Our installers' customers keep asking for a 4-string PV combiner box: four solar strings come in, one DC output goes out, and the wiring is already done when it arrives. Today they build each one on site, and it takes half a day. I expect 30,000 a year and want a works cost under 45 euros, bought-in items included. We mould plastics and stamp small metal parts. We have no lab to prove switching arcs or surge devices, and all wiring is done by hand at a bench.

It hangs outdoors on a shaded wall, up to 40 °C, IP65, on the 4 x 40 mm screws installers carry. Shut, it should fit a patch 250 mm wide and 260 high and stand out no more than 115, not counting plugs and cables pushed in from below. One person holds it up while screwing, so keep it under 2 kg. Strings are up to 500 V DC, each fused at 10 A, so the conductors must take 40 A together. They arrive on standard PV plugs (IEC 62852, 4 mm pin, 8 mm barrel). The output leaves as two 6 mm² PV cables, 6.3 mm thick, plus one earth wire 7 mm thick.

The lid should stay on the box, fold right back out of the way, and shut by hand with less than 50 N. One movement must cut both output poles. We need surge protection, and its worn part must change without undoing wires. Electricians must be able to replace the switching and surge devices from any wholesaler. Fuses are the usual 10 x 38 mm (10.3 mm caps), changed by hand without a finger reaching live metal.

## Design

**Getting it all on one wall patch**

The electrical load is simple: 10 A in each string, 40 A where they meet, 500 V between the poles. The difficulty is room, water and fingers.

We can't prove switching arcs or surges, so the breaker and the surge protector are bought complete. Electricians must be able to replace them from a wholesaler, which points to devices for the 35 mm rail of EN 60715. I take a two-pole 63 A breaker, for margin over 40 A in warm air, and a two-pole protector with plug-in cartridges.

Each string gets one fuse, in its positive. The row is then four holders at 17.8 mm, two devices of 36 and two end stops of 7.5, which makes 158 mm on a 179 mm rail. Fusing the negatives too would make it 229 mm, and a 250 mm patch leaves only about 216 inside the walls, hinges and latches. Two shorter rows don't work either: the devices are 78 and 90 long, 168 together, and even at the full 260 mm the box would be only about 212 high inside. That leaves 44 mm for all the wiring, and the connectors' nuts (19.5) and the heavy links' sleeves (13) take all but about 12 of it. So it is one row, in a case 200 mm square.

Eight connectors side by side at 23.5 mm pitch would span 183 mm and leave no place for the output. I put them in two rows of four, 27 mm apart, positives in front. The output gland (M20) and earth gland (M16) sit to their right.

Depth follows from the tallest things on the rail. Its face is 20.5 mm from the back, and the holders' grips and the breaker's handle stand about 73 above it, so 93.5. The lid's inside is at 97, and the case is 100 deep.

**A light case that keeps water out**

A 1 mm steel case has about 0.16 m² of sheet and weighs 1.26 kg. In 3 mm ABS it is about 0.5 kg. Steel would take the box to roughly 2.5 kg, and it would need earthing. I choose flame-retardant ABS, moulded with 1 degree of draft and even walls. The 26 holes in the side walls of base and lid are drilled in a jig afterwards, which keeps both moulds free of slides for them and helps the cost.

The base carries a tongue 1 mm high. The lid has a groove 3.5 deep with a 4 mm EPDM sponge cord glued in. With the rims met, the cord is squeezed from 4 to 2.5 mm, 37 %, and still 25 % if the rims stay 0.5 apart. The wall screws sit in four corner wells outside this seal, so they need no sealing of their own. Their heads bear 3.5 mm from the wall.

Lid screws would seal, but they need a tool. I use two over-centre latches, with hinges opposite. The hinge axis lies 4 mm outside the rim, so the lid can fold right back. Each latch has a bail of 2 mm spring wire, 28.7 long over a span of 29.2, and that half millimetre is what holds the rims together. Its line passes 1.9 mm beneath the lever's pivot, so the pull keeps the lever down.

Hinges, brackets and keepers are stainless stampings, held by M4 screws through the wall into plated nut plates. Each screw hole has a rubber washer on a 0.8 mm collar, which stops the squeeze at 20 %.

**Changing a fuse behind live clips**

Holders could be bought, but we need 120,000 a year, and moulding and stamping is our trade. A holder opened without load breaks no arc, so it is within our reach. Making it serves the 45 euros.

A loose pull-out drawer has to leave both clips at once and can be dropped. I let the carrier swing 70 degrees about its lower end instead. The fuse lies 16 mm behind the pivot and leans 10 degrees, so both caps travel: the upper comes free first and then the lower. Open, the fuse slides out by hand. The shell's arc and the carrier's body close the way to the clips as it moves.

Shells and carrier are flame-retardant PA6, parted so that few slides are needed. The clips are silver-plated phosphor bronze, 0.8 thick, with gaps of 9.8 and 9.6 mm for the 10.3 cap. Each terminal is an M5 screw in a folded steel cage. At 2.5 N m it presses with about 2.5/(0.2 x 0.005) = 2.5 kN, so the cage is 1.8 mm strip; whether that keeps its shape is to be tested. A sprung acetal catch holds the shell on the rail.

**Bringing the poles together**

A tinned copper comb joins the four upper terminals. The output link enters at the second one, so that pin takes the other three strings: 30 A through 5 x 1.5 mm is 4 A/mm². The bar itself never carries more than 20 A in 15 mm². I expect the comb to reach about 80 °C, so its cover is extruded polycarbonate.

The negatives have no fuses, so a sawn brass bar with five clamping screws does the job, in a small closed PA6 housing. Links of 10 mm² run from comb and bar to the breaker, and 6 mm² links go on to the protector.

**Putting it together by hand**

A heavy link's crimped blade and sleeve are 25 mm long, and only about 24 mm lies between the devices and the upper wall. So the links can't go in with the devices in the case. Rail and negative block are therefore screwed to a separate moulded plate, which has a grid of 3 mm square holes. On the bench it receives holders 2 to 4, breaker, protector, one end stop and the links. Then it goes into the base on four screws.

Hinge leaves and latches follow, then the other end stop, the first holder (which covers a plate screw) and the comb. Then come the glands and the connectors, rear row first, and the string leads. Last, the block is closed and the lid is fitted and pinned.

**Against the brief**

- Size: met as modelled. Over hinges, latch tabs and connectors it is about 222 wide, 236 high and 100.5 deep, within 250, 260 and 115. Whether the locking latches fit in the other 28 mm of width is to be checked.
- Mass: met, about 1.75 kg of the 2 allowed.
- 500 V and 40 A: the bought devices are rated for it and the conductors are sized for it; heating is to be tested. About 14 W leaves through the 0.12 m² clear of the wall, so 14/(0.12 x 4.5) gives some 26 K inside. The breaker's derating curve must still allow 40 A at those 66 °C, or the breaker must change.
- Fusing at 10 A: met in the positives. The buyer must say whether the negative is earthed: if not, both poles are normally fused, and that 229 mm row needs a wider patch. In that warmth, though, a 10 A fuse should carry only about 6.4 to 8 A continuously. Stronger strings need 15 A fuses in the same holders, and panels whose maximum fuse rating allows them. Such a fuse carries 9.6 to 12 A in the same warmth, so each string may give no more than 9.6 A; four at 15 A would put 60 A through conductors sized for 40 A. The brief says 10 A fuses, so would the buyer allow these?
- IP65: to be tested.
- Outdoors: ABS weathers even in shade, so this grade must pass a weathering test or give way to ASA.
- Ready wired: met, but for the output and earth cables.
- Wall screws, PV plugs, fuses and cables: met, with 4.3 mm holes, 4 mm pins and 8 mm barrels, clips for 10.3 mm caps, and gland bores of 6.3 and 7. The glands are delivered inside out, and the installer has to turn them round.
- Lid: met. It folds past 180 degrees, until it meets the wall.
- Closing force: to be tested. I estimate 10 to 13 N at the tab.
- Both poles in one movement: met, by the breaker's tied handle.
- Surge part: met, the cartridges pull out by hand.
- Wholesale replacements: the rail takes them. Whether a device can be drawn off its heavy links with the plate in place is to be tested; if it can't, the case must grow upward, where the patch leaves 24 mm.
- Fuse change by hand: met for the holder. Finger safety is to be tested; I estimate that a 12 mm finger stays 13 mm from the clips with the carrier open.
- 45 euros: not costed, which must be done before release. Our own holders, drilled cases, the sawn link and the cord gasket serve it.

Some weak spots stay open. Fuses and protector stay live with the breaker off, so the strings must be unplugged before a carrier is opened, and a label inside the lid must say so. Changing a heavy link means taking the plate out. The path along the shell's seam from the lower cage to a covered rivet is about 7.8 mm, just under the 8 I wanted. That rivet must move until the path reaches 8 mm, which shifts its boss in both shells. The lid has no lock, so a child could open it and swing out a carrier under load, which draws an arc at 500 V. The latches must lock with a padlock or key, which may take some of the spare width.

I haven't put the locking latches, the moved rivet or the label into the model that follows, and I won't release it without all three.

design.py (build123d, millimetres) builds the pieces and their assembly, and ends with product, the parts list, where each made piece names the folder of its shop programs. Its other words: bodies: what moves as one, the first standing still; joins: how the copies of a body hold; joints: a tree, each at 0 in the pose drawn; after: joints that move first; holds_by: the pair that keeps a setting, or hand, or load; stops: copies that meet at the end of a range; followers: pushed along until they touch; springs: their two ends; order: each copy with the way it comes from, and how far; show: about six seconds of the product at work; stands: false if it is held, hung or bolted down; mounted: what a wall, door or bench holds; comes_out: pulls right out; bends: pressed aside as the other moves; limbs: a latch, tab or flap that bends as part of its piece; yearly: how many are made in a year; spec: the ratings, loads, sizes and flows of such a product; tools: tool points with their payload; harnesses: wires and cables with their ends, holds and runs, cut to length. Part 1 of 2:

FILE: design.py
from math import asin, atan2, cos, degrees, hypot, radians, sin, tan

from build123d import *


# Case. Its own frame: x to the right, y up, z out from the wall.
RIM, BODY, WALL, DRAFT = 200, 194, 3, 1
FINE_DRAFT = 0.6  # small mouldings and slender cores
BASE_D = 78
LID_D, LID_BAND, BASE_BAND = 22, 5, 3
WELL_AT, WELL_D, WALL_HOLE, TOWER_R = 91, 9.6, 4.3, 9.5
WELL_SEAT, WELL_FLOOR, POST_R = 8.2, 3.5, 6.6  # a 4 x 40 wall screw's head bears 3.5 from the wall
CRESCENT_R, CRESCENT_W, CRESCENT_DEPTH = 7.5, 3.3, 58
DISC_AT, DISC_D = 90, 11
SEAL_OUT, GROOVE_W, GROOVE_DEPTH, GASKET_H = 2.5, 3, 3.5, 4  # SEAL_OUT: from the wall's inside to the seal's middle
TONGUE_W, TONGUE_H = 1.6, 1  # squeezes the foam 37% with the rims met, 25% with 0.5 between them
LID_OPEN, LID_WIDEST = 113, 202  # on a wall, the lid meets it before the leaves meet

# Grid plate and rail (EN 60715, 35 x 7.5)
PLATE_W, PLATE_H, PLATE_T, PLATE_Z = 183, 185, 3, 10
PLATE_TOP = PLATE_Z + PLATE_T
GRID, GRID_HOLE, GRID_DRAFT = 5, 3, 2
PLATE_SCREWS = [(x, y) for x in (-75, 75) for y in (-60, 60)]
BOSS_D, PILOT, BOSS_SINK = 8, 3.1, 1.3  # the base's bosses enter the plate
RAIL_L, RAIL_W, RAIL_H, RAIL_T, RAIL_TROUGH, RAIL_BEND = 179, 35, 7.5, 1, 27, 0.8
RAIL_SLOT_L, RAIL_SLOT_W, RAIL_SLOT_PITCH, RAIL_SLOTS = 15, 5.3, 25, 7
RAIL_X, RAIL_Y, RAIL_FACE = -3, 30, PLATE_TOP + RAIL_H
RAIL_SCREWS = [(-55, RAIL_Y), (45, RAIL_Y)]

# Hinges and latches. Their frame: z out of the side wall, x toward the rim, which is at x = 0.
SHEET, FITTING_Y, FITTING_L = 1, 55, 25
SCREW_X, SCREW_PITCH, SCREW_HOLE = -13, 16, 4.3
HINGE_Z, HINGE_PIN, KNUCKLE, LEAF_KNEE, LEAF_T = 7, 2.5, 13, -8.2, 1.2
NUT_PLATE_L, NUT_PLATE_W, NUT_PLATE_T, NUT_PLATE_R = 28, 10, 2, 2.5
WASHER_D, WASHER_T, SQUEEZE = 11, 1, 0.2
COLLAR_D = 6
LEVER_X, LEVER_Z, LEVER_W, LEVER_TOP, LATCH_RIVET = -14, 8, 20, 12.5, 3
LEVER_LIFT, LEVER_OPEN, FLANGE_L = 97, 10, 21
BRACKET_W, BRACKET_X = 17.6, -28
BAIL_X, BAIL_Z, BAIL_WIRE, BAIL_BEND, BAIL_OUT = -22, 6.8, 2, 4, 55
HOOK_X, HOOK_Z = 7.1, 4.5  # the hook's back bears on the lid's band
BAIL_L = 28.7  # 0.5 short of its span, so that it springs and holds the rims together
BAIL_HALF = [(0, 7, 0), (0, 15.2, 0), (20, 11.6, 2.5), (BAIL_L, 10, 0)]
BAIL_PATH = BAIL_HALF + [(x, -y, z) for x, y, z in reversed(BAIL_HALF)]

# Rail devices (DIN 43880). Their frame: z = 0 on the rail's face, y = 0 on its middle.
MODULE, NOSE, DEVICE_L, FOOT, RECESS, HOOK_SLOT, HOOK_REACH = 17.8, 45, 78, 5, 35.3, 1.1, 2
HOLDER_X = [-75.7 + k * MODULE for k in range(4)]
COMB_X = sum(HOLDER_X) / 4
TWIN_W, SHOULDER, BREAKER_D, SURGE_L, SURGE_D, SOCKET_Z = 36, 44, 64, 90, 62, 20
BREAKER_X = HOLDER_X[-1] + (MODULE + TWIN_W) / 2
SURGE_X = BREAKER_X + TWIN_W
POLES, CLAMP_Z, SURGE_MOUTH = (-9, 9), 19, 42
BREAKER_SCREWS = [(x, y) for x in POLES for y in (-32, 32)]
SURGE_SCREWS = [(POLES[0], 34.5), (POLES[1], 34.5), (POLES[1], -35.5)]
HANDLE_Y, HANDLE_Z, HANDLE_THROW, DRUM_R, DRUM_W = -9.5, 60, 80, 6.5, 10.6
FLAG_Y, FLAG_W, FLAG_H = 16, 12.5, 4.5
STOP_W, STOP_H, STOP_SCREWS = 7.5, 30, (16.5, 8)
STOP_X = (HOLDER_X[0] - (MODULE + STOP_W) / 2, SURGE_X + (TWIN_W + STOP_W) / 2)

# Fuse holder for 10 x 38 fuses (IEC 60269-6)
SHELL_W, SHELL_ROOM, RIB, PLAY = 8.8, 7.2, 1.5, 0.2
CHEEK_H, HOOD_H, CARRIER_FACE, GRIP_Z, LIP_T = 62, 67, 64.4, 73, 2
GRIP_Y, LABEL_Y, LABEL_W, LABEL_H = 7.5, -6, 14.5, 17
FRONT_UNDERSIDE = [(-NOSE / 2, CHEEK_H + PLAY), (GRIP_Y - 0.3, CHEEK_H + PLAY), (GRIP_Y + 1.7, GRIP_Z - LIP_T), (NOSE / 2, GRIP_Z - LIP_T)]
FUSE_D, FUSE_L, FUSE_CAP = 10.3, 38, 10
PIVOT_Y, PIVOT_Z, PIVOT_D, HUB_W, CARRIER_SWING = -19, 45, 4.2, 12, 70
FUSE_SLANT, FUSE_AHEAD, FUSE_BEHIND = 10, 14, 16  # from the pivot: both caps are off their clips before the fuse leaves the hood
PIVOT = Pos(PIVOT_Y, PIVOT_Z)  # in the side view
POCKET = PIVOT * Rot(0, 0, FUSE_SLANT) * Pos(FUSE_AHEAD, -FUSE_BEHIND)
FUSE = Pos(0, POCKET.position.X, POCKET.position.Y) * Rot(FUSE_SLANT, 0, 0)
POCKET_L, POCKET_H, CRADLE_W = 39.2, 7, 7  # stops for a fuse of 38.6 at most; the cradle passes between the jaws
SLEEVE_D, SLEEVE_FROM, SLEEVE_L, TROUGH_L = 13.8, -9, 6, 13
GUIDE_R, PIP_ANGLE, PIP_BITE = 40.2, 19, 0.5
ARM_Y, ARM_ROOT, ARM_TIP = 14.8, 46, 60.5  # the carrier's snap arm
HEEL_R = NOSE / 2 + PIVOT_Y
CLIP_T, TAIL_W, NOTCH_W, TOE_L = 0.8, 6.2, 5, 2.2
CLIP_Z, TERMINAL_L = (19.5, 23.5), (16, 12)  # pairs are the lower and the upper contact
JAW_Y, JAW_W, JAW_H, JAW_BITE, TOE_Y = (18.5, 13.5), (6, 7), (11.8, 14.2), (0.25, 0.35), (12, 9.7)
FLARE_L, FLARE_OUT = 2.5, 1.1
TERMINAL_Y, ACCESS_D, SEAM_X = 30.5, 7, 5
ROOF_T, MOUTH_W, MOUTH_H = 3.5, 7, 10  # roof and mouths keep a finger from the live screws and cages
SEAM = Plane.YZ.offset(SEAM_X)
CAGE_W, CAGE_H, CAGE_L, CAGE_T, TERMINAL_M = 8.8, 9, 10, 1.8, 5  # inside sizes
CAGE_BEND = 1.2
BULKHEAD_Y = TERMINAL_Y - CAGE_L / 2 - PLAY - RIB / 2
RIVETS, RIVET_GRIP = [(-19, 10), (31, 5), (PIVOT_Y, PIVOT_Z), (19.4, 63.9)], 15
PEGS, PEG_D = [(y, SHOULDER - 2) for y in (-37, 37)], 1.8
CATCH_T, CATCH_TRAVEL, LUG_Y, SPRING_SEAT = 2.5, 2.2, -22, -35
SPRING_D, SPRING_WIRE, SPRING_Z, SPRING_L = 3.2, 0.4, 0.8, LUG_Y - SPRING_SEAT
COMB_T, COMB_PIN, COMB_L, COMB_H, COMB_Y, COVER_L = 1.5, 5, 61, 14, 42.2, 68
STRING_FERRULE, MAIN_FERRULE = 2.4, 4.4  # as clamped
BLADE_W, BLADE_T, BLADE_L, BLADE_CRANK, BARREL_D, BOOT_D, BOOT_L = 6, 2, 12, 5.6, 7.6, 9, 13  # crimp terminals of the heavy links

# Negative block
BLOCK_X, BLOCK_Y, BLOCK_W, BLOCK_L, BLOCK_H = 45.5, -50, 21, 49, 22
SPOUT_D, SPOUT_L, SPOUT_Z, EAR_X, EAR_Y, EAR_T = 9.6, 5, 8, 14.5, 15, 3.5
OUTLET_SPOUT, OUTLET_BORE = 10.4, 8.8  # takes the 8.4 collar of a DIN 46228-4 ferrule for 10 mm2
INLETS = (18, 10.5, -10.5, -18)
BLOCK_SCREWS = [(BLOCK_X + EAR_X, BLOCK_Y + y) for y in (-EAR_Y, EAR_Y)]
LINK_W, LINK_H, LINK_L, INLET_D, OUTLET_D = 10, 14, 45, 4.5, 5.5
LINK_SCREW_L = 8
LINK_TIPS = [(y, SPOUT_Z - INLET_D / 2 + STRING_FERRULE) for y in INLETS] + [(0, SPOUT_Z - OUTLET_D / 2 + MAIN_FERRULE)]
SNAP_W, SNAP_Z, BARB = 8, 16.5, 0.5

# Entries in the bottom wall. Their frame: z out of the wall.
STRING_X = [-64.5 + k * 23.5 for k in range(4)]
PLUS_Z, MINUS_Z = 56, 29
GLAND_Z = (54, 47)  # drawn inward, both pass in front of the negative block
PV_W, PV_L, PV_NECK, CAP_L = 18.8, 38.5, 12, 19.5
GLANDS = {"Output": (34, 20, 24, 20.5), "Earth": (64, 16, 19, 16.5)}  # x, thread, spanner size, dome nut's height
HOLE_PLAY, GLAND_HEX = 0.3, 5
DOME_THREAD, GLAND_WALL, CLAW_IN, CLAW_T, GLAND_SEAL_L, DOME_CONE = 12, 3.2, 1.2, 1.3, 9, 4.5
OUTPUT_CABLE, EARTH_CABLE = 6.3, 7  # bores for two 6 mm2 PV cables (EN 50618) and one earth wire
RING_SEAT = WASHER_T - SQUEEZE

UP = (Align.CENTER, Align.CENTER, Align.MIN)
DOWN = (Align.CENTER, Align.CENTER, Align.MAX)


def lean(depth):
    """How far a wall of the case draws in over this depth."""
    return depth * tan(radians(DRAFT))


def corners(at):
    return GridLocations(2 * at, 2 * at, 2, 2)


def room_outline(grow):
    """The inside of the case, passing within the four corner towers."""
    half, tower = BODY / 2 - WALL + grow, TOWER_R - grow
    with BuildSketch() as outline:
        Rectangle(2 * half, 2 * half)
        with corners(WELL_AT + 20):
            RectangleRounded(40 + 2 * tower, 40 + 2 * tower, tower - 1.5, mode=Mode.SUBTRACT)
        fillet([v for v in outline.vertices() if max(abs(v.X), abs(v.Y)) > half - 0.01], 2.8 + grow)
    return outline.sketch


def seal_band(width):
    with BuildSketch() as band:
        add(room_outline(SEAL_OUT + width / 2))
        add(room_outline(SEAL_OUT - width / 2), mode=Mode.SUBTRACT)
    return band.sketch


def bent(points, t=SHEET, radius=SHEET):
    """Section of a strip, bent along this middle line."""
    with BuildSketch() as section:
        with BuildLine():
            FilletPolyline(*points, radius=radius + t / 2)
        trace(line_width=t)
    return section.sketch


def both_sides(half):
    return [(-x, y) for x, y in reversed(half)] + half


def case_room(depth):
    with BuildPart() as room:
        with BuildSketch(Plane.XY.offset(depth)):
            add(room_outline(0))
        extrude(amount=WALL - depth, taper=DRAFT)
        fillet(room.edges().group_by(Axis.Z)[0], 0.7)
    return room.part


def case_half(depth, band):
    """The tray that base and lid share: floor on z = 0, a band round the rim."""
    with BuildPart() as tray:
        with BuildSketch(Plane.XY.offset(depth)):
            RectangleRounded(BODY, BODY, BODY / 2 - WELL_AT)
        extrude(amount=-depth, taper=DRAFT)
        fillet(tray.edges().group_by(Axis.Z)[0], 1)
        with BuildSketch(Plane.XY.offset(depth)):
            RectangleRounded(RIM, RIM, RIM / 2 - WELL_AT)
        extrude(amount=-band, taper=DRAFT)
        add(case_room(depth), mode=Mode.SUBTRACT)
    return tray.part


def seats(depth, side):
    """Frames of the two fittings on the left (-1) or right (1) wall of a tray."""
    turn = Rot(0, 0, 90 - 90 * side) * Rot(0, 90 + DRAFT, 0) * Rot(0, 0, 180)
    return [Pos(side * (BODY / 2 + HINGE_Z), y, depth) * turn * Pos(0, 0, -HINGE_Z) for y in (FITTING_Y, -FITTING_Y)]


def entry(x, z):
    """Frame of an entry on the outside of the bottom wall."""
    return Pos(x, lean(BASE_D - z) - BODY / 2, z) * Rot(90 + DRAFT, 0, 0)


def screw_pairs(pads):
    return [pad * Pos(0, s * SCREW_PITCH / 2) for pad in pads for s in (1, -1)]


BASE_PADS = [s * Pos(SCREW_X, 0) for s in seats(BASE_D, -1)] + [s * Pos(BRACKET_X, 0) * Rot(0, 0, 90) for s in seats(BASE_D, 1)]
LID_PADS = [s * Pos(SCREW_X, 0) for side in (-1, 1) for s in reversed(seats(LID_D, side))]
LID_HOLES = [(at, SCREW_HOLE) for at in screw_pairs(LID_PADS)]
BASE_HOLES = [(at, SCREW_HOLE) for at in screw_pairs(BASE_PADS)]
BASE_HOLES += [(entry(x, z), PV_NECK + HOLE_PLAY) for x in STRING_X for z in (PLUS_Z, MINUS_Z)]
BASE_HOLES += [(entry(x, z), thread + HOLE_PLAY) for (x, thread, *_), z in zip(GLANDS.values(), GLAND_Z)]  # gland holes M20 and M16


def well_arc(radius, middle, span):
    """An arc about a well; angles count from the outward diagonal."""
    return Edge.make_circle(radius, start_angle=middle - span / 2, end_angle=middle + span / 2)


def make_base(holes=BASE_HOLES):
    diagonal = hypot(WELL_AT, WELL_AT)
    with BuildPart() as base:
        add(case_half(BASE_D, BASE_BAND))
        with BuildSketch(Plane.XY.offset(BASE_D)):  # sealing tongue, and lugs at two corners that guide the lid
            add(seal_band(TONGUE_W))
            with PolarLocations(diagonal, 2, -45):
                SlotArc(well_arc(6.2, 0, 55), 1.2)
        extrude(amount=TONGUE_H)
        with corners(WELL_AT):  # wells for the wall screws, outside the seal and down to the back
            Cone(POST_R - (WELL_D - WELL_SEAT) / 2, POST_R, BASE_D - BASE_BAND, align=UP)
            Cylinder(WALL_HOLE / 2, WELL_FLOOR, align=UP, mode=Mode.SUBTRACT)
            with Locations((0, 0, WELL_FLOOR)):
                Cone(WELL_SEAT / 2, WELL_D / 2, BASE_D - WELL_FLOOR, align=UP, mode=Mode.SUBTRACT)
        with BuildSketch():  # the towers are cored from behind
            with PolarLocations(diagonal, 4, 45):
                SlotArc(well_arc(CRESCENT_R, 180, 104), CRESCENT_W)
        extrude(amount=CRESCENT_DEPTH, taper=FINE_DRAFT, mode=Mode.SUBTRACT)
        with BuildSketch(Plane.XY.offset(BASE_D)):  # notches in the side walls
            with GridLocations(BODY - 2 * WALL, 148, 2, 2):
                Rectangle(1.6, 6)
        extrude(amount=-6, taper=DRAFT, mode=Mode.SUBTRACT)
        with BuildSketch(Plane.XY.offset(WALL)):  # bosses under the plate
            with Locations(PLATE_SCREWS):
                Circle(BOSS_D / 2 + 0.2)
        extrude(amount=PLATE_Z + BOSS_SINK - WALL, taper=DRAFT)
        with Locations((0, 0, WALL - 0.5)), Locations(PLATE_SCREWS):
            Cylinder(PILOT / 2, PLATE_Z, align=UP, mode=Mode.SUBTRACT)
        for at, d in holes:
            with Locations(at):
                Cylinder(d / 2, 3 * WALL, mode=Mode.SUBTRACT)
    return base.part


def make_lid(holes=LID_HOLES):
    with BuildPart() as lid:
        add(case_half(LID_D, LID_BAND))
        with BuildSketch(Plane.XY.offset(LID_D)):  # gasket groove, with a lead-in
            add(seal_band(GROOVE_W))
        extrude(amount=-GROOVE_DEPTH, mode=Mode.SUBTRACT)
        chamfer(lid.edges(Select.LAST).group_by(Axis.Z)[-1], 0.3)
        with BuildSketch(Plane.XY.offset(LID_D)):  # corner pockets
            RectangleRounded(RIM - 4.2, RIM - 4.2, 6)
            add(room_outline(SEAL_OUT + GROOVE_W / 2 + 1), mode=Mode.SUBTRACT)
            with corners(WELL_AT + 2):
                Rectangle(13.2, 13.2, mode=Mode.INTERSECT)
        extrude(amount=-2.5, mode=Mode.SUBTRACT)
        with BuildSketch(Plane.XY.offset(LID_D)):
            with corners(WELL_AT):
                Circle(WELL_D / 2 - 0.1)
        extrude(amount=WALL - LID_D, taper=DRAFT, mode=Mode.SUBTRACT)
        with corners(DISC_AT):  # raised discs on the front
            Cylinder(DISC_D / 2, 0.5, align=DOWN)
        for at, d in holes:
            with Locations(at):
                Cylinder(d / 2, 3 * WALL, mode=Mode.SUBTRACT)
    return lid.part


def grid_holes():
    """The grid stays clear of the towers, the pilot holes and the pads of the plate's screws."""
    cells = [(i * GRID, j * GRID) for i in range(-17, 18) for j in range(-17, 18)]
    return [(x, y) for x, y in cells
            if hypot(abs(x) - WELL_AT, abs(y) - WELL_AT) > 17
            and all(hypot(x - a, y - b) > GRID for a, b in RAIL_SCREWS + BLOCK_SCREWS)
            and all(x / a < 0.9 or abs(y - b) > GRID for a, b in PLATE_SCREWS)]


def grid_pin():
    """A square hole of the grid; it widens toward the back."""
    wide = GRID_HOLE + 2 * PLATE_T * tan(radians(GRID_DRAFT))
    return extrude(Rectangle(wide, wide), PLATE_T, taper=GRID_DRAFT).solid()


def make_grid_plate(holes=grid_holes()):
    pilots, pin = RAIL_SCREWS + BLOCK_SCREWS, grid_pin()
    with BuildPart() as leg:
        with BuildSketch():
            Circle(BOSS_D / 2)
            Circle(PILOT / 2, mode=Mode.SUBTRACT)
        extrude(amount=WALL + PLAY - PLATE_Z, taper=FINE_DRAFT)
    with BuildPart() as plate:
        with BuildSketch(Plane.XY.offset(PLATE_T)):
            Rectangle(PLATE_W, PLATE_H)
            with corners(WELL_AT):
                Circle(TOWER_R + 2.5, mode=Mode.SUBTRACT)
        extrude(amount=-PLATE_T, taper=DRAFT)
        with Locations(pilots):  # legs for the screws of rail and block; pushed, they land on the floor
            Cylinder(PILOT / 2, PLATE_T, align=UP, mode=Mode.SUBTRACT)
            add(leg.part)
        with Locations(PLATE_SCREWS):  # sockets for the base's bosses
            Hole(SCREW_HOLE / 2)
            Cylinder((BOSS_D + 1) / 2, BOSS_SINK, align=UP, mode=Mode.SUBTRACT)
        if holes:
            with Locations(holes):
                add(pin, clean=False, mode=Mode.SUBTRACT)
    return plate.part


def make_rail():
    web, low, high = (RAIL_TROUGH - RAIL_T) / 2, RAIL_T / 2, RAIL_H - RAIL_T / 2
    with BuildPart() as rail:
        with BuildSketch(Plane.YZ):
            add(bent(both_sides([(web, low), (web, high), (RAIL_W / 2, high)]), RAIL_T, RAIL_BEND))
        extrude(amount=RAIL_L / 2, both=True)
        with BuildSketch():
            with GridLocations(RAIL_SLOT_PITCH, 0, RAIL_SLOTS, 1):
                SlotOverall(RAIL_SLOT_L, RAIL_SLOT_W)
        extrude(amount=RAIL_T, mode=Mode.SUBTRACT)
    return rail.part


def hinge_leaf(bore, gaps):
    """A leaf that climbs over the rim's band and curls round the pin; gaps (y, width) take the other leaf."""
    curl, rise = (bore + LEAF_T) / 2, HINGE_Z - LEAF_T / 2
    slope = atan2(rise, -LEAF_KNEE) + asin(curl / hypot(rise, LEAF_KNEE))
    crest = (-curl * sin(slope), HINGE_Z + curl * cos(slope))
    with BuildPart() as leaf:
        with BuildSketch(Plane.XZ):
            with BuildLine():
                FilletPolyline((SCREW_X - 5, LEAF_T / 2), (LEAF_KNEE, LEAF_T / 2), crest, radius=1.5 * LEAF_T)
                JernArc(crest, (cos(slope), sin(slope)), curl, -285)
            trace(line_width=LEAF_T)
        extrude(amount=FITTING_L / 2, both=True)
        fillet(leaf.edges().filter_by(Axis.Z).group_by(Axis.X)[0], 2)
        for y, width in gaps:
            with Locations(Pos(0, y, HINGE_Z) * Rot(0, -degrees(slope), 0)):
                Box(7, width, 7, mode=Mode.SUBTRACT)
        with Locations(screw_pairs([Pos(SCREW_X, 0)])):
            Hole(SCREW_HOLE / 2)
    return leaf.part


def make_base_leaf():
    return hinge_leaf(HINGE_PIN, [(0, KNUCKLE + 2 * PLAY)])


def make_lid_leaf():
    return hinge_leaf(HINGE_PIN + PLAY, [(s * FITTING_L / 2, FITTING_L - KNUCKLE) for s in (-1, 1)])


def make_keeper():
    back, top = -HOOK_X + (BAIL_WIRE + SHEET) / 2, HOOK_Z + (BAIL_WIRE + SHEET) / 2
    with BuildPart() as keeper:
        with BuildSketch():
            with Locations((SCREW_X, 0)):
                RectangleRounded(9, FITTING_L, 2)
        extrude(amount=SHEET)
        with BuildSketch(Plane.XZ):  # hook
            add(bent([(SCREW_X, SHEET / 2), (back, SHEET / 2), (back, top), (-HOOK_X - 1.2, top)]))
        extrude(amount=6.5, both=True)
        with Locations(screw_pairs([Pos(SCREW_X, 0)])):
            Hole(SCREW_HOLE / 2)
    return keeper.part


def make_latch_bracket():
    ear = (BRACKET_W - SHEET) / 2
    with BuildPart() as bracket:
        with BuildSketch(Plane.YZ.offset(LEVER_X)):  # ears
            add(bent(both_sides([(ear, SHEET / 2), (ear, LEVER_Z + 3.1)])))
        extrude(amount=3.2, both=True)
        fillet(bracket.edges().filter_by(Axis.Y).group_by(Axis.Z)[-1], 2.9)
        with BuildSketch():  # foot, wide enough for the lever to land on
            with Locations((BRACKET_X - 1.5, 0)):
                RectangleRounded(22, LEVER_W + 1, 2)
            with Locations((LEVER_X - 3, 0)):
                Rectangle(6, BRACKET_W - 5 * SHEET)
        extrude(amount=SHEET)
        with Locations((BRACKET_X, 0)), GridLocations(SCREW_PITCH, 0, 2, 1):
            Hole(SCREW_HOLE / 2)
        with Locations(Pos(LEVER_X, 0, LEVER_Z) * Rot(90, 0, 0)):
            Hole(LATCH_RIVET / 2 + 0.05)
    return bracket.part


def make_latch_lever():
    side, neck = (LEVER_W - SHEET) / 2, LEVER_X - FLANGE_L
    with BuildPart() as lever:
        with BuildSketch(Plane.YZ.offset(LEVER_X - FLANGE_L)):  # channel; its front edge meets the ears and ends the lift
            add(bent(both_sides([(side, LEVER_TOP), (side, SHEET)])))
        extrude(amount=FLANGE_L + 3.3)
        with BuildSketch(Plane.XZ):  # the flanges rise toward the pivot
            Polygon((BAIL_X - 1, SHEET), (LEVER_X + 4, SHEET), (LEVER_X + 4, LEVER_Z - 2.5), align=None)
        extrude(amount=LEVER_W, both=True, mode=Mode.SUBTRACT)
        fillet(lever.edges().filter_by(Axis.Y).filter_by_position(Axis.Z, 0, LEVER_Z), 1.2)
        with BuildSketch(Plane.XZ):  # finger tab
            add(bent([(neck - 1.3, LEVER_TOP), (neck - 2.5, LEVER_TOP), (LEVER_X - 31, LEVER_TOP + 6.5)]))
        tab = extrude(amount=LEVER_W / 2, both=True, mode=Mode.PRIVATE)
        add(tab.fillet(3, tab.edges().filter_by(lambda e: e.length < 1.1 * SHEET).group_by(Axis.X)[0]))
        with Locations((neck, 0, LEVER_TOP)):
            Box(3, LEVER_W - 5 * SHEET, SHEET)
        with BuildSketch(Plane.XZ):  # tongue over the rivet
            add(bent([(LEVER_X, LEVER_TOP), (LEVER_X + 5.3, LEVER_TOP), (LEVER_X + 5.3, LEVER_Z - 1)]))
        extrude(amount=5, both=True)
        for x, z, d in ((LEVER_X, LEVER_Z, LATCH_RIVET), (BAIL_X, BAIL_Z, BAIL_WIRE)):
            with Locations(Pos(x, 0, z) * Rot(90, 0, 0)):
                Hole((d + PLAY) / 2)
    return lever.part


def make_bail():
    with BuildPart() as bail:
        with BuildLine():
            path = FilletPolyline(*BAIL_PATH, radius=BAIL_BEND)
        with BuildSketch(Plane(path @ 0, z_dir=path % 0)):
            Circle(BAIL_WIRE / 2)
        sweep()
    return bail.part


def make_nut_plate():
    with BuildPart() as plate:
        with BuildSketch():
            RectangleRounded(NUT_PLATE_W, NUT_PLATE_L, NUT_PLATE_R)
        extrude(amount=NUT_PLATE_T)
        with GridLocations(0, SCREW_PITCH, 1, 2):  # drawn collars carry the washers and end their squeeze
            Cylinder(COLLAR_D / 2, RING_SEAT, align=DOWN)
            Hole(2)  # M4
    return plate.part


def ring(outside, bore, height):
    with BuildPart() as tube:
        Cylinder(outside / 2, height, align=UP)
        Hole(bore / 2)
    return tube.part


def device_outline(length, height):
    """Side view of a rail device: DIN foot with its fixed hook, and a back cut away so that it can tilt on."""
    end, lip = length / 2, RECESS / 2
    with BuildSketch() as outline:
        Polygon((-end, -FOOT), (-lip, -FOOT), (-lip, 0), (lip, 0), (lip, -HOOK_SLOT), (lip - HOOK_REACH, -HOOK_SLOT - 0.4),
                (lip - HOOK_REACH, -FOOT), (lip + 2, -FOOT), (lip + 4, -2.5), (end, -0.5), (end, height), (-end, height), align=None)
    return outline.sketch


def shell_outside(side):
    end, swing = NOSE / 2, radians(CARRIER_SWING)
    dip = SHOULDER - PIVOT_Z + HEEL_R * tan(swing / 2)
    with BuildPart() as block:
        with BuildSketch(SEAM) as view:
            Polygon((-end, SHOULDER), (end, SHOULDER), (end, HOOD_H), (GRIP_Y + 1.2, HOOD_H), (GRIP_Y, CHEEK_H), (-end, CHEEK_H), align=None)
            fillet([v for v in view.vertices() if abs(v.X) > end - 1 and v.Y > SHOULDER + 1], 3)
            add(device_outline(DEVICE_L, SHOULDER))
            # sloping seat on which the open carrier lands
            Polygon((-end, SHOULDER - dip), (-end, SHOULDER), (-end - dip * tan(swing), SHOULDER), align=None, mode=Mode.SUBTRACT)
        extrude(amount=side * SHELL_W - SEAM_X, taper=FINE_DRAFT)
    return block.part


def snap_pip(grow):
    """The ridge that holds the carrier shut, and its notch in the hood; flanks of 25 degrees"""
    with BuildSketch() as pip:
        with Locations(PIVOT * Rot(0, 0, PIP_ANGLE) * Pos(GUIDE_R + PIP_BITE + grow, 0)):
            Polygon((0, 0), (-1.5, 3.2), (-1.5, -3.2), align=None)
    return pip.sketch


def fuse_room():
    """Side view. Its upper wall is an arc about the pivot: it guides the fuse and hoods the upper clip"""
    inner, gap, roof = BULKHEAD_Y - RIB / 2, NOSE / 2 + PLAY, SHOULDER - ROOF_T
    low, high = (z + 2.1 for z in CLIP_Z)
    with BuildSketch() as room:
        with Locations(PIVOT * Rot(0, 0, 180)):
            Circle(GUIDE_R)
        Polygon((-inner, low), (-8, low), (6.3, high), (inner, high), (inner, GRIP_Z), (-gap, GRIP_Z), (-gap, roof), (-inner, roof),
                align=None, mode=Mode.INTERSECT)
        Polygon((14, HOOD_H - 5), (17, HOOD_H + 1), (14, HOOD_H + 1), align=None)  # lead-in for the fuse's end
        add(snap_pip(PLAY / 2))
        for way, z, toe, reach in zip((-1, 1), CLIP_Z, TOE_Y, (inner, 2 * JAW_Y[1] - TOE_Y[1])):
            # a well for the jaws; toe and tail lie in slots that hold the clip down
            for start, stop, height in ((toe, reach, 6), (toe - TOE_L - PLAY, inner, CLIP_T + 0.3)):
                with Locations((way * (start + stop) / 2, z - 0.1)):
                    Rectangle(stop - start, height, align=(Align.CENTER, Align.MIN))
    return room.sketch


def holder_shell(side):
    """The fuse holder's case to the left (-1) or right (1) of its seam."""
    inner, end, roof, slot = BULKHEAD_Y - RIB / 2, DEVICE_L / 2 - RIB, SHOULDER - ROOF_T, PLAY - HOOK_SLOT
    (low, high), drop, chamber = (z - RIB for z in CLIP_Z), CAGE_H + 1, CAGE_L + 2 * PLAY
    with BuildPart() as shell:
        add(shell_outside(side))
        with BuildSketch(SEAM):
            # hollows behind the fuse room, with the rivet bosses, and behind its arc
            Polygon((-end, 4.4), (LUG_Y + 3.6, 4.4), (LUG_Y + 3.6, RIB), (19.5, RIB), (19.5, -1.2), (end, 1), (end, high - drop), (inner, high - drop),
                    (inner, high), (6, high), (6, high + 1.8), (-8, low + 2), (-8, low), (-inner, low), (-inner, low - drop), (-end, low - drop), align=None)
            Polygon((18.9, 26), (inner, 26), (inner, 39), (22.3, 39), (21.2, 33.5), align=None)
            with Locations(RIVETS):
                Circle(2.8, mode=Mode.SUBTRACT)
            add(fuse_room())
            # channel of the rail catch, and its spring's pocket
            with Locations((-DEVICE_L / 2 - 1, slot)):
                Rectangle(24, CATCH_T + 2 * PLAY, align=(Align.MIN, Align.MAX))
            with Locations((SPRING_SEAT - 0.05, slot)):
                Rectangle(SPRING_L + 2.15, 3.8, align=Align.MIN)
        extrude(amount=side * SHELL_ROOM - SEAM_X, taper=FINE_DRAFT, mode=Mode.SUBTRACT)
        for way, z in zip((-1, 1), CLIP_Z):
            wall, mouth = DEVICE_L / 2 - TERMINAL_Y - chamber / 2, z + RIB - MOUTH_H / 2
            pockets = [(TERMINAL_Y, (roof + z - drop) / 2, chamber, roof - z + drop, CAGE_W + 2 * CAGE_T + 1),  # the cage's torque bears on the end walls
                       (end, mouth, 6, MOUTH_H, MOUTH_W),  # wire mouth
                       (BULKHEAD_Y, z + (CLIP_T + 0.1) / 2, 3, CLIP_T + 0.3, NOTCH_W + PLAY)]  # seat of the clip's notch
            for y, level, length, height, width in pockets if side < 0 else pockets[:1]:
                with BuildSketch(SEAM), Locations((way * y, level)):
                    Rectangle(length, height)
                extrude(amount=side * width / 2 - SEAM_X, taper=FINE_DRAFT, mode=Mode.SUBTRACT)
            if side > 0:  # a tongue of the cover enters the mouth
                with Locations(((SEAM_X + MOUTH_W / 2) / 2, way * (DEVICE_L - wall) / 2, mouth)):
                    Box(SEAM_X - MOUTH_W / 2, wall - PLAY, MOUTH_H - PLAY)
        with BuildSketch(SEAM), Locations(PEGS):  # the cover's pegs, and their holes in the case
            Circle(PEG_D / 2 - 0.03 * (side > 0))
        extrude(amount=side / 4 - 2.5, mode=Mode.ADD if side > 0 else Mode.SUBTRACT)
        with Locations((0, 0, SHOULDER)), GridLocations(0, 2 * TERMINAL_Y, 1, 2):
            Cylinder(ACCESS_D / 2, ROOF_T + 1, align=DOWN, mode=Mode.SUBTRACT)
        with Locations(Pos(side * HUB_W / 2, PIVOT_Y, PIVOT_Z) * Rot(0, 90 * side, 0)):  # the carrier turns on a post between the riveted cheeks
            Cylinder(PIVOT_D / 2 + 0.5, RIB, align=UP)
            if side < 0:
                Cone(PIVOT_D / 2 - 0.12, PIVOT_D / 2, HUB_W, align=DOWN)
        with Locations([Pos(side * SHELL_W, y, z) * Rot(0, 90 * side, 0) for y, z in RIVETS]):
            Hole(1.9, SHELL_W - RIVET_GRIP / 2)
            Cone(1.25, 1.05, RIVET_GRIP, align=DOWN, mode=Mode.SUBTRACT)
    return shell.part


def make_holder_case():
    return holder_shell(-1)


def make_holder_cover():
    return holder_shell(1)


def carrier_side(inset):
    """Side view of the carrier's body, a sector that fills the hood as it swings; with an inset, of its cored pockets."""
    end, lap = NOSE / 2, 0.6 * (1 - inset)
    with BuildSketch() as side:
        with Locations(PIVOT * Rot(0, 0, 180)):
            Circle(GUIDE_R - 2 * PLAY - inset)
        Polygon((inset - end, 0), (end, 0), *[(y - lap, z + lap) for y, z in reversed(FRONT_UNDERSIDE[1:])],
                (inset - end, CHEEK_H + PLAY + lap), align=None, mode=Mode.INTERSECT)
        with Locations(POCKET * Pos(0, POCKET_H + inset)):
            Rectangle(2 * NOSE, 2 * NOSE, align=(Align.CENTER, Align.MIN), mode=Mode.INTERSECT)
    return side.sketch


def carrier_bore():
    with BuildPart() as bore:
        with Locations(FUSE * Pos(0, -FUSE_L / 2) * Rot(-90, 0, 90)):
            Cone(FUSE_D / 2 + 0.3, FUSE_D / 2 + 1, 70, align=UP)
    return bore.part


def make_fuse_carrier():
    """The fuse is pushed down the bore to the cradle's foot and drops forward behind a ledge, which drives it into the lower clip."""
    end, half = NOSE / 2, SHELL_ROOM - PLAY
    foot, ledge = -FUSE_L / 2, POCKET_L - FUSE_L / 2
    with BuildPart() as carrier:
        with BuildSketch(Plane.YZ):
            add(carrier_side(0))
            add(snap_pip(0))
        extrude(amount=half)
        draft(carrier.faces().filter_by(Axis.X, reverse=True), Plane.YZ, FINE_DRAFT)
        mirror(about=Plane.YZ)
        with BuildSketch(Plane.YZ.offset(1)):  # cored from both sides to a web
            add(carrier_side(RIB))
        pocket = extrude(amount=half - 1, taper=-FINE_DRAFT, mode=Mode.SUBTRACT)
        mirror(pocket, Plane.YZ, mode=Mode.SUBTRACT)
        with BuildSketch(Plane.YZ):  # a window in the web and a slit free the rim as a spring arm, which carries the ridge
            add(carrier_side(RIB))
            with Locations((ARM_Y, ARM_ROOT)):
                Rectangle(NOSE, ARM_TIP - ARM_ROOT + 0.5, align=Align.MIN, mode=Mode.INTERSECT)
        extrude(amount=1, both=True, mode=Mode.SUBTRACT)
        with BuildSketch(Plane.YZ), Locations((ARM_Y - 1, ARM_TIP)):
            Rectangle(NOSE, 1.2, align=Align.MIN)
        extrude(amount=half, both=True, taper=-FINE_DRAFT, mode=Mode.SUBTRACT)
        with BuildSketch(Plane.YZ) as front:  # front with the raised grip; a fingertip hooks under its upper edge
            Polygon(*FRONT_UNDERSIDE, (end, GRIP_Z), (GRIP_Y, GRIP_Z), (GRIP_Y - 2, CARRIER_FACE), (-end, CARRIER_FACE), align=None)
            fillet([v for v in front.vertices() if 0 < v.X < end - 1 and round(v.Y, 1) in (GRIP_Z, CARRIER_FACE)], 1.5)
        extrude(amount=SHELL_W, both=True, taper=FINE_DRAFT)
        with BuildSketch(Plane.YZ), Locations(POCKET):  # cradle and ledge
            neck, top = SLEEVE_FROM + SLEEVE_L, POCKET_H + 1
            Polygon((foot - 2, -POCKET_H), (13, -POCKET_H), (13, 0), (neck, 0), (neck, top), (foot, top), (foot - 2, 3), align=None)
            Polygon((ledge, 4), (ledge + 2, 4), (ledge + 2, top), (ledge, top), align=None)
        extrude(amount=CRADLE_W / 2, both=True, taper=FINE_DRAFT)
        with Locations(FUSE * Pos(0, SLEEVE_FROM)):  # sleeve, and a trough that ends short of the upper jaws' circle
            Cylinder(SLEEVE_D / 2, TROUGH_L, rotation=(-90, 0, 0), align=UP)
            with Locations((0, SLEEVE_L, 1)):
                Box(SLEEVE_D, TROUGH_L, POCKET_H - 1.05, align=(Align.CENTER, Align.MIN, Align.MIN), mode=Mode.SUBTRACT)
        add(carrier_bore(), mode=Mode.SUBTRACT)
        with Locations([Pos(0, PIVOT_Y, PIVOT_Z) * Rot(0, a, 0) for a in (90, -90)]):  # hub
            Cone(HEEL_R - 0.1, HEEL_R - 0.2, HUB_W / 2 - PLAY, align=UP)
            Cone((PIVOT_D + PLAY) / 2 - 0.05, (PIVOT_D + PLAY) / 2 + 0.02, half, align=UP, mode=Mode.SUBTRACT)
            with Locations((0, 0, HUB_W / 2 - PLAY)):
                Cylinder(PIVOT_D / 2 + 0.5 + PLAY, half, align=UP, mode=Mode.SUBTRACT)
        for height, depth in ((LABEL_H, 0.5), (1.8, 1)):  # label field with a nail groove
            with BuildSketch(Plane.XY.offset(CARRIER_FACE)), Locations((0, LABEL_Y + (LABEL_H - height) / 2)):
                Rectangle(LABEL_W, height)
            extrude(amount=-depth, taper=FUSE_SLANT + 2, mode=Mode.SUBTRACT)
    return carrier.part


def fuse_clip(upper):
    """Sprung jaws for a 10.3 cap, drawn into it by their bite and flared where it enters; a toe and a notched tail"""
    jaw, y, width, top = (FUSE_D + CLIP_T) / 2 - JAW_BITE[upper], JAW_Y[upper], JAW_W[upper], JAW_H[upper]
    lip, edge, toe = [(jaw + FLARE_OUT, top + FLARE_L)] if upper else [], y - width / 2 - 0.6, TOE_Y[upper] - TOE_L
    with BuildPart() as clip:
        with BuildSketch(Plane.XZ.offset(-y)):
            add(bent(both_sides([(jaw, CLIP_T / 2), (jaw, top), *lip]), CLIP_T, 2 * CLIP_T))
        extrude(amount=width / 2, both=True)
        if not upper:  # the lower cap comes end on
            with BuildSketch(Plane.XY.offset(top)):
                add(bent([(jaw, y), (jaw, edge), (jaw + FLARE_OUT, edge - FLARE_L)], CLIP_T, 2 * CLIP_T))
                mirror(about=Plane.YZ)
            extrude(amount=-4.5)
        with BuildSketch() as tail:
            with Locations((0, toe)):
                Rectangle(TAIL_W, TERMINAL_Y + CAGE_L / 2 - toe, align=(Align.CENTER, Align.MIN))
            fillet(tail.vertices(), 1)
            with Locations((0, BULKHEAD_Y)), GridLocations(NOTCH_W + 2, 0, 2, 1):
                Rectangle(2, RIB + 2 * PLAY, mode=Mode.SUBTRACT)
        extrude(amount=CLIP_T)
    return clip.part


def make_fuse_clip():
    return fuse_clip(upper=True)


def make_lower_fuse_clip():
    return fuse_clip(upper=False)


def make_terminal_cage(tapped=True):
    """A folded box whose two ends lap to carry the thread"""
    side, low, lap = (CAGE_W + CAGE_T) / 2, -CAGE_T / 2, CAGE_H + CAGE_T / 2
    top = lap + CAGE_T + 0.05
    with BuildPart() as cage:
        with BuildSketch(Plane.XZ):
            add(bent([(1.9 - side, lap), (side, lap), (side, low), (-side, low), (-side, top), (side - 0.5, top)], CAGE_T, CAGE_BEND))
        extrude(amount=CAGE_L / 2, both=True)
        if tapped:
            with Locations((0, 0, lap)):
                Cylinder(TERMINAL_M / 2, 4 * CAGE_T, mode=Mode.SUBTRACT)
    return cage.part


def make_rail_catch():
    tip, tail, top, low = HOOK_REACH - RECESS / 2, -DEVICE_L / 2 - 2, -HOOK_SLOT, -HOOK_SLOT - CATCH_T
    with BuildPart() as catch:
        with BuildSketch(Plane.YZ):  # bolt with its 45 degree ramp and the spring's lug
            Polygon((SPRING_SEAT - 2, low), (tip - HOOK_REACH, low), (tip, low + HOOK_REACH), (tip, top), (LUG_Y + 2, top), (LUG_Y + 2, 2.4),
                    (LUG_Y, 2.4), (LUG_Y, top), (SPRING_SEAT - 2, top), align=None)
        extrude(amount=SHELL_ROOM - PLAY, both=True, taper=FINE_DRAFT)
        with BuildSketch(Plane.YZ):  # tail with a ledge for a screwdriver
            Polygon((tail, low), (SPRING_SEAT, low), (SPRING_SEAT, top), (tail + 1, top), (tail + 1, 1), (tail, 1), align=None)
        extrude(amount=5, both=True, taper=FINE_DRAFT)
        with BuildSketch(Plane.XZ.offset(-SPRING_SEAT - CATCH_TRAVEL)):  # peg that guides the spring and ends the travel
            with Locations((0, SPRING_Z)):
                Circle(1)
        extrude(amount=CATCH_TRAVEL - SPRING_L - 1)
    return catch.part


def make_catch_spring():
    return ring(SPRING_D, SPRING_D - 2 * SPRING_WIRE, SPRING_L)


def make_comb_bar():
    """Comb with pins 5 x 1.5 at 17.8; the pins lie on z = 0 and the bar stands on y = 0"""
    with BuildPart() as comb:
        with BuildSketch(*[Plane.YZ.offset(x - COMB_X) for x in HOLDER_X]):
            add(bent([(-14.2, COMB_T / 2), (0, COMB_T / 2), (0, COMB_H)], COMB_T, COMB_T))
        extrude(amount=COMB_PIN / 2, both=True)
        with BuildSketch(Plane.XZ):
            with Locations((0, COMB_H - 5)):
                RectangleRounded(COMB_L, 10, 1)
        extrude(amount=COMB_T / 2, both=True)
    return comb.part


def make_comb_cover():
    """A springy channel that wraps the bar; its two beads are drawn 0.15 into it"""
    out, slot, bead = 2.7, 1.2, COMB_T / 2 - 0.15
    with BuildPart() as cover:
        with BuildSketch(Plane.YZ):
            Polygon((-out, -1), (out, -1), (out, COMB_H + 1.5), (-out, COMB_H + 1.5), (-out, 3.2), (-slot, 3.2),
                    *both_sides([(slot, COMB_H), (slot, 6.5), (bead, 5.8), (bead, 5.2), (slot, 4.5)]), (slot, 0), (-out, 0), align=None)
        extrude(amount=COVER_L / 2, both=True)
    return cover.part


def block_room():
    with BuildPart() as room:
        with BuildSketch(Plane.XY.offset(BLOCK_H)):
            RectangleRounded(BLOCK_W - 2 * RIB, BLOCK_L - 2 * RIB, 0.8)
        extrude(amount=RIB - BLOCK_H, taper=FINE_DRAFT)
    return room.part


def make_block_housing():
    with BuildPart() as housing:
        with BuildSketch(Plane.XY.offset(SPOUT_Z)) as waist:
            RectangleRounded(BLOCK_W, BLOCK_L, 2)
        extrude(amount=BLOCK_H - SPOUT_Z, taper=FINE_DRAFT)
        extrude(waist.sketch, -SPOUT_Z, taper=FINE_DRAFT)
        with BuildSketch(Plane.YZ.offset(1 - BLOCK_W / 2)), Locations((0, SPOUT_Z)):  # web between the pairs of inlets
            Rectangle(2 * INLETS[1], 2.4)
        extrude(amount=-SPOUT_L - 1, taper=DRAFT)
        for side, places, outside, bore in ((-1, INLETS, SPOUT_D, 6), (1, [0], OUTLET_SPOUT, OUTLET_BORE)):  # wire spouts
            for d, mode in ((outside, Mode.ADD), (bore, Mode.SUBTRACT)):
                with Locations([Pos(side * (BLOCK_W / 2 + SPOUT_L), y, SPOUT_Z) * Rot(0, -90 * side, 0) for y in places]):
                    Cone(d / 2, d / 2 + (0.1 if mode == Mode.ADD else -0.1), SPOUT_L + 2, align=UP, mode=mode)
        add(block_room(), mode=Mode.SUBTRACT)
        with BuildSketch(Plane.XY.offset(RIB + 3)) as ribs:  # crush ribs that grip the link, with a lead-in
            with GridLocations(LINK_W + 4.6, 28, 2, 2):
                Rectangle(4.7, 1.2)
            with GridLocations(0, LINK_L + 1.2, 1, 2):
                Rectangle(1.2, 1.3)
        extrude(amount=-3)
        extrude(ribs.sketch, 1, taper=14)
        with BuildSketch():  # ears
            with Locations((EAR_X - 0.7, 0)), GridLocations(0, 2 * EAR_Y, 1, 2):
                RectangleRounded(9.4, 8, 2.5)
            with Locations((EAR_X, 0)), GridLocations(0, 2 * EAR_Y, 1, 2):
                Circle(SCREW_HOLE / 2, mode=Mode.SUBTRACT)
        extrude(amount=EAR_T)
        with Locations((0, 0, SNAP_Z)):  # windows for the cover's barbs
            Box(BLOCK_W + 1, SNAP_W + 1, 2.5, align=DOWN, mode=Mode.SUBTRACT)
    return housing.part


def make_block_cover():
    wall, catch = BLOCK_W / 2 - RIB - 0.1, SNAP_Z - BLOCK_H - PLAY
    with BuildPart() as cover:
        with BuildSketch():
            RectangleRounded(BLOCK_W, BLOCK_L, 2)
        extrude(amount=RIB)
        fillet(cover.edges().group_by(Axis.Z)[-1], 0.8)
        with BuildSketch(Plane.XZ):  # snap arms
            Polygon((wall - 1, 0), (wall - 0.8, catch - 2), (wall, catch - 2), (wall + BARB, catch - 0.4), (wall + BARB, catch),
                    (wall, catch), (wall, 0), align=None)
            mirror(about=Plane.YZ)
        extrude(amount=SNAP_W / 2, both=True)
        with BuildSketch():  # ribs that keep the link down
            with GridLocations(0, INLETS[1], 1, 2):
                Rectangle(LINK_W, 1.2)
        extrude(amount=RIB + LINK_H + PLAY - BLOCK_H, taper=FINE_DRAFT)
    return cover.part


def make_negative_link():
    """Brass bar with a wire bore and an M4 clamping screw for each lead"""
    with BuildPart() as link:
        Box(LINK_W, LINK_L, LINK_H, align=UP)
        for y in (*INLETS, 0):
            with Locations((0, y, SPOUT_Z - RIB)):
                Cylinder((INLET_D if y else OUTLET_D) / 2, LINK_W, rotation=(0, 90, 0), mode=Mode.SUBTRACT)
                Cylinder(2, LINK_H, align=UP, mode=Mode.SUBTRACT)
    return link.part



def pan_screw(d, length, head, height, point=0.5):
    with BuildPart() as screw:
        Cylinder(head / 2, height, align=UP)
        fillet(screw.edges().sort_by(Axis.Z)[-1], 0.6 * height)
        Cylinder(d / 2, length, align=DOWN)
        chamfer(screw.edges().sort_by(Axis.Z)[0], point)
        with Locations((0, 0, height)), PolarLocations(0, 2, angular_range=180):
            Box(0.55 * head, 0.13 * head, height, mode=Mode.SUBTRACT)
    return screw.part


def make_set_screw():
    with BuildPart() as screw:
        Cylinder(2, LINK_SCREW_L, align=DOWN)
        with BuildSketch():
            RegularPolygon(1, 6, major_radius=False)
        extrude(amount=-2, mode=Mode.SUBTRACT)
    return screw.part


def rivet(d, grip):
    with BuildPart() as pin:
        Cylinder(d / 2, grip, align=DOWN)
        with Locations((0, 0, 0.3 * d), (0, 0, -grip - 0.3 * d)):
            Cylinder(0.875 * d, 0.6 * d)
        rims = pin.edges().filter_by(GeomType.CIRCLE).sort_by(Axis.Z)
        fillet([rims[0], rims[-1]], 0.55 * d)
    return pin.part


def make_hinge_pin():
    with BuildPart() as pin:
        Cylinder(HINGE_PIN / 2, FITTING_L - 1, align=UP)
    return pin.part


def make_gasket():
    with BuildPart() as gasket:
        extrude(seal_band(GROOVE_W), GASKET_H)
    return gasket.part


def make_fuse():
    with BuildPart() as fuse:
        Cylinder(FUSE_D / 2 - 0.2, FUSE_L)
        with Locations((0, 0, (FUSE_L - FUSE_CAP) / 2), (0, 0, (FUSE_CAP - FUSE_L) / 2)):
            Cylinder(FUSE_D / 2, FUSE_CAP)
    return fuse.part


def device_body(width, length, height, screws=(), mouth=DEVICE_L / 2, blades=2):
    """Case of a bought rail device, with its catch, screw wells and wire mouths; the upper clamps are shut on their blades."""
    lip = -RECESS / 2
    with BuildPart() as case:
        with BuildSketch(Plane.YZ):
            add(device_outline(length, height))
            Polygon((lip, -4), (lip + HOOK_REACH, -2), (lip + HOOK_REACH, -HOOK_SLOT), (lip, -HOOK_SLOT), align=None)
        extrude(amount=width / 2, both=True)
        for x, y in screws:
            with Locations((x, y, height)):
                CounterBoreHole(3.9, 5.2, 0.6, 4)
                Hole(2, height - CLAMP_Z)
            with Locations(Pos(x, 0, CLAMP_Z) * Rot(0, 0, 0 if y > 0 else 180)):
                with Locations((0, mouth - BLADE_T + 5)):
                    Box(BOOT_D + 1, 10, 22, mode=Mode.SUBTRACT)
                with Locations((0, mouth - BLADE_L / 2 - 1, BLADE_T)):
                    Box(BLADE_W + PLAY, BLADE_L, blades * BLADE_T if y > 0 else BLADE_W, align=DOWN, mode=Mode.SUBTRACT)
    return case.part


def make_blade_terminal():
    under = BLADE_CRANK - BLADE_T
    with BuildPart() as terminal:
        with BuildSketch(Plane.YZ):
            Polygon((0, -1), (0, BLADE_CRANK), (-BLADE_L, BLADE_CRANK), (-BLADE_L, under), (-BLADE_T, under), (-BLADE_T, -1), align=None)
        extrude(amount=BLADE_W / 2, both=True)
        Cylinder(BARREL_D / 2, BOOT_L / 2, rotation=(-90, 0, 0), align=UP)
    return terminal.part


def make_breaker():
    with BuildPart() as case:
        add(device_body(TWIN_W, DEVICE_L, SHOULDER, BREAKER_SCREWS))
        with Locations((0, 0, SHOULDER)):
            Box(0.4, DEVICE_L, 1, mode=Mode.SUBTRACT)  # seam between the poles
            Box(TWIN_W, NOSE, BREAKER_D - SHOULDER, align=UP)
            with Locations([(x, 0) for x in POLES]):
                Box(6.5, NOSE + 7.5, 4, align=UP)
        with Locations([(x, 0, SHOULDER - 8) for x in POLES]), GridLocations(0, DEVICE_L, 1, 2):  # ledges over the wire mouths
            Box(12, 1.6, 3)
        with Locations([(x, -DEVICE_L / 2, -FOOT) for x in POLES]):  # tails of the rail catches
            Box(12, 3, 2.5, align=UP)
        with Locations((0, HANDLE_Y, HANDLE_Z)):
            Cylinder(DRUM_R + 0.5, TWIN_W - 4, rotation=(0, 90, 0))
            with Locations([(x, 0) for x in POLES]):
                Cylinder(DRUM_R + 0.7, DRUM_W + 2 * PLAY, rotation=(0, 90, 0), mode=Mode.SUBTRACT)
            Cylinder(1, TWIN_W - 4, rotation=(0, 90, 0))
    return case.part


def make_breaker_handle():
    with BuildPart() as handle:
        with Locations((0, 0, 12.5)):  # tie bar
            Box(TWIN_W - 4, 6, 5.5)
        fillet(handle.edges().filter_by(Axis.X), 1)
        with Locations((0, 0, 15)), GridLocations(11.5, 0, 2, 1):
            Box(4.5, 2.5, 2, mode=Mode.SUBTRACT)
        with Locations([(x, 0) for x in POLES]):
            Cylinder(DRUM_R, DRUM_W, rotation=(0, 90, 0))
            Box(DRUM_W, 4, 11, align=UP)
        Cylinder(1.05, TWIN_W, rotation=(0, 90, 0), mode=Mode.SUBTRACT)
    return handle.part


def make_surge_base():
    with BuildPart() as case:
        add(device_body(TWIN_W, SURGE_L, SHOULDER, SURGE_SCREWS, SURGE_MOUTH, blades=1))
        ends = case.edges().filter_by(Axis.X).group_by(Axis.Z)[-1]
        chamfer(ends, 3)
        with Locations((0, 0, SOCKET_Z)):
            Box(TWIN_W, NOSE, SHOULDER, align=UP, mode=Mode.SUBTRACT)
        with Locations((0, SURGE_L / 2, SHOULDER)):
            Box(1.5, 6, 10, mode=Mode.SUBTRACT)
        with Locations([(x, SURGE_L / 2 * y / abs(y), SHOULDER) for x, y in SURGE_SCREWS]):  # the screws' recesses run out to the ends
            Box(8, 18, 1.2, mode=Mode.SUBTRACT)
    return case.part


def make_surge_cartridge():
    with BuildPart() as cartridge:
        Box(MODULE, NOSE, SURGE_D - SOCKET_Z, align=DOWN)
        chamfer(cartridge.edges().filter_by(Axis.X).group_by(Axis.Z)[-1], 1.5)
        with Locations((0, FLAG_Y)):
            Box(FLAG_W, FLAG_H, 2, align=DOWN, mode=Mode.SUBTRACT)
        with Locations((0, 12), (0, -14.5)):  # seams of the front
            Box(MODULE, 0.4, 0.6, mode=Mode.SUBTRACT)
    return cartridge.part


def make_surge_flag():
    with BuildPart() as flag:
        Box(FLAG_W, FLAG_H, 1.2, align=UP)
    return flag.part


def make_end_stop():
    with BuildPart() as stop:
        add(device_body(STOP_W, NOSE, STOP_H))
        with Locations([(0, y, STOP_H) for y in STOP_SCREWS]):
            CounterBoreHole(1.5, 2.9, 3, 12)
        with Locations((0, -7, STOP_H)), GridLocations(0, 5, 1, 4):  # marker grooves
            Box(STOP_W, 3, 3, mode=Mode.SUBTRACT)
    return stop.part


def connector_body(length):
    """Flat-sided body of a PV panel connector, with its M12 neck."""
    with BuildPart() as body:
        with BuildSketch():
            Circle(PV_W / 2)
            Rectangle(PV_W, 16, mode=Mode.INTERSECT)
        extrude(amount=length)
        with Locations((0, 0, 9)), GridLocations(0, 16, 1, 2):  # finger hollows
            Box(9, 3, 6, mode=Mode.SUBTRACT)
        Cylinder(PV_NECK / 2, 15, align=DOWN)
        Cylinder(2.5, 15, align=DOWN, mode=Mode.SUBTRACT)
    return body.part

def make_plus_connector():
    """PV male: sleeve 12, mouth 9.7 x 5, bore 8.1 x 23, pin 4."""
    with BuildPart() as plug:
        add(connector_body(14))
        Cylinder(6, PV_L, align=UP)
        with BuildSketch(Plane.XZ):  # side wings, and the eyes that the mate's barbs catch in
            with Locations((0, 19)):
                RectangleRounded(PV_W, 14, 2)
            with Locations((0, PV_L - 3.2)):
                RectangleRounded(PV_W, 6.4, 0.8)
        extrude(amount=4, both=True)
        with Locations((0, 0, PV_L)):
            with GridLocations(14.4, 0, 2, 1):
                Box(2.2, 5, 14, mode=Mode.SUBTRACT)
            CounterBoreHole(8.1 / 2, 9.7 / 2, 5, 23)
        with Locations((0, 0, 19.5)), GridLocations(14.2, 8, 2, 2):
            Box(2.2, 4, 9, mode=Mode.SUBTRACT)
        Cylinder(2, PV_L - 14, align=UP)
    return plug.part


def make_minus_connector():
    """PV female: barrel 8 x 22.5 with a step of 9.2, two latch arms"""
    with BuildPart() as plug:
        add(connector_body(14))
        with Locations((0, 0, 14)):
            Cylinder(9.2 / 2, 4.5, align=UP)
            Cylinder(4, 22.5, align=UP)
        with BuildSketch(Plane.XZ):
            Polygon((6.5, 14), (8, 14), (8, 20.6), (9, 20.6), (7.6, 25), (6.5, 25), align=None)
            mirror(about=Plane.YZ)
        extrude(amount=2.2, both=True)
        with Locations((0, 0, 18)):
            Cylinder(2.05, 20, align=UP, mode=Mode.SUBTRACT)
    return plug.part


def make_cap_nut():
    with BuildPart() as nut:
        Cylinder(PV_W / 2 - 0.2, CAP_L, align=UP)
        fillet(nut.edges().sort_by(Axis.Z)[-1], 3)
        with PolarLocations(PV_W / 2, 18):  # grip flutes
            Box(1.4, 1, CAP_L, align=UP, mode=Mode.SUBTRACT)
        Cylinder(PV_NECK / 2, 14, align=UP, mode=Mode.SUBTRACT)
        Hole(1.9)
    return nut.part


def hexagon(spanner, height, bore):
    with BuildPart() as nut:
        Cylinder(0.56 * spanner, height, align=UP)
        chamfer(nut.edges().filter_by(GeomType.CIRCLE), 0.8)
        with BuildSketch():
            RegularPolygon(spanner / 2, 6, major_radius=False)
        extrude(amount=height, mode=Mode.INTERSECT)
        Hole(bore / 2)
    return nut.part


def claw_tips(height):
    """How far the claws stand out of the wall: to the dome nut's cone."""
    return height - DOME_CONE + CLAW_IN


def make_gland_body(thread, spanner, height):
    bore, claws, tip = thread - 2 * GLAND_WALL, thread - 2 * CLAW_IN, RING_SEAT + WALL + claw_tips(height)
    with BuildPart() as body:
        add(hexagon(spanner, GLAND_HEX, bore))
        with Locations((0, 0, -DOME_THREAD)):
            add(ring(thread, bore, DOME_THREAD + 13))
        with Locations((0, 0, -tip)):  # slit claws round the seal's seat
            add(ring(claws, bore, tip))
            Cylinder(claws / 2 - CLAW_T, GLAND_SEAL_L, align=UP, mode=Mode.SUBTRACT)
            with PolarLocations(claws / 2, 10):
                Box(4, 1, tip - DOME_THREAD, align=UP, mode=Mode.SUBTRACT)
    return body.part


def make_gland_seal(thread, cables, bore):
    """Rubber insert with a bore for each cable, shut by a skin until the cable is pushed through"""
    with BuildPart() as seal:
        Cylinder(thread / 2 - CLAW_IN - CLAW_T, GLAND_SEAL_L, align=DOWN)
        with Locations((0, 0, -1)), GridLocations(bore + 0.8, 0, cables, 1):
            Cylinder(bore / 2, GLAND_SEAL_L, align=DOWN, mode=Mode.SUBTRACT)
    return seal.part
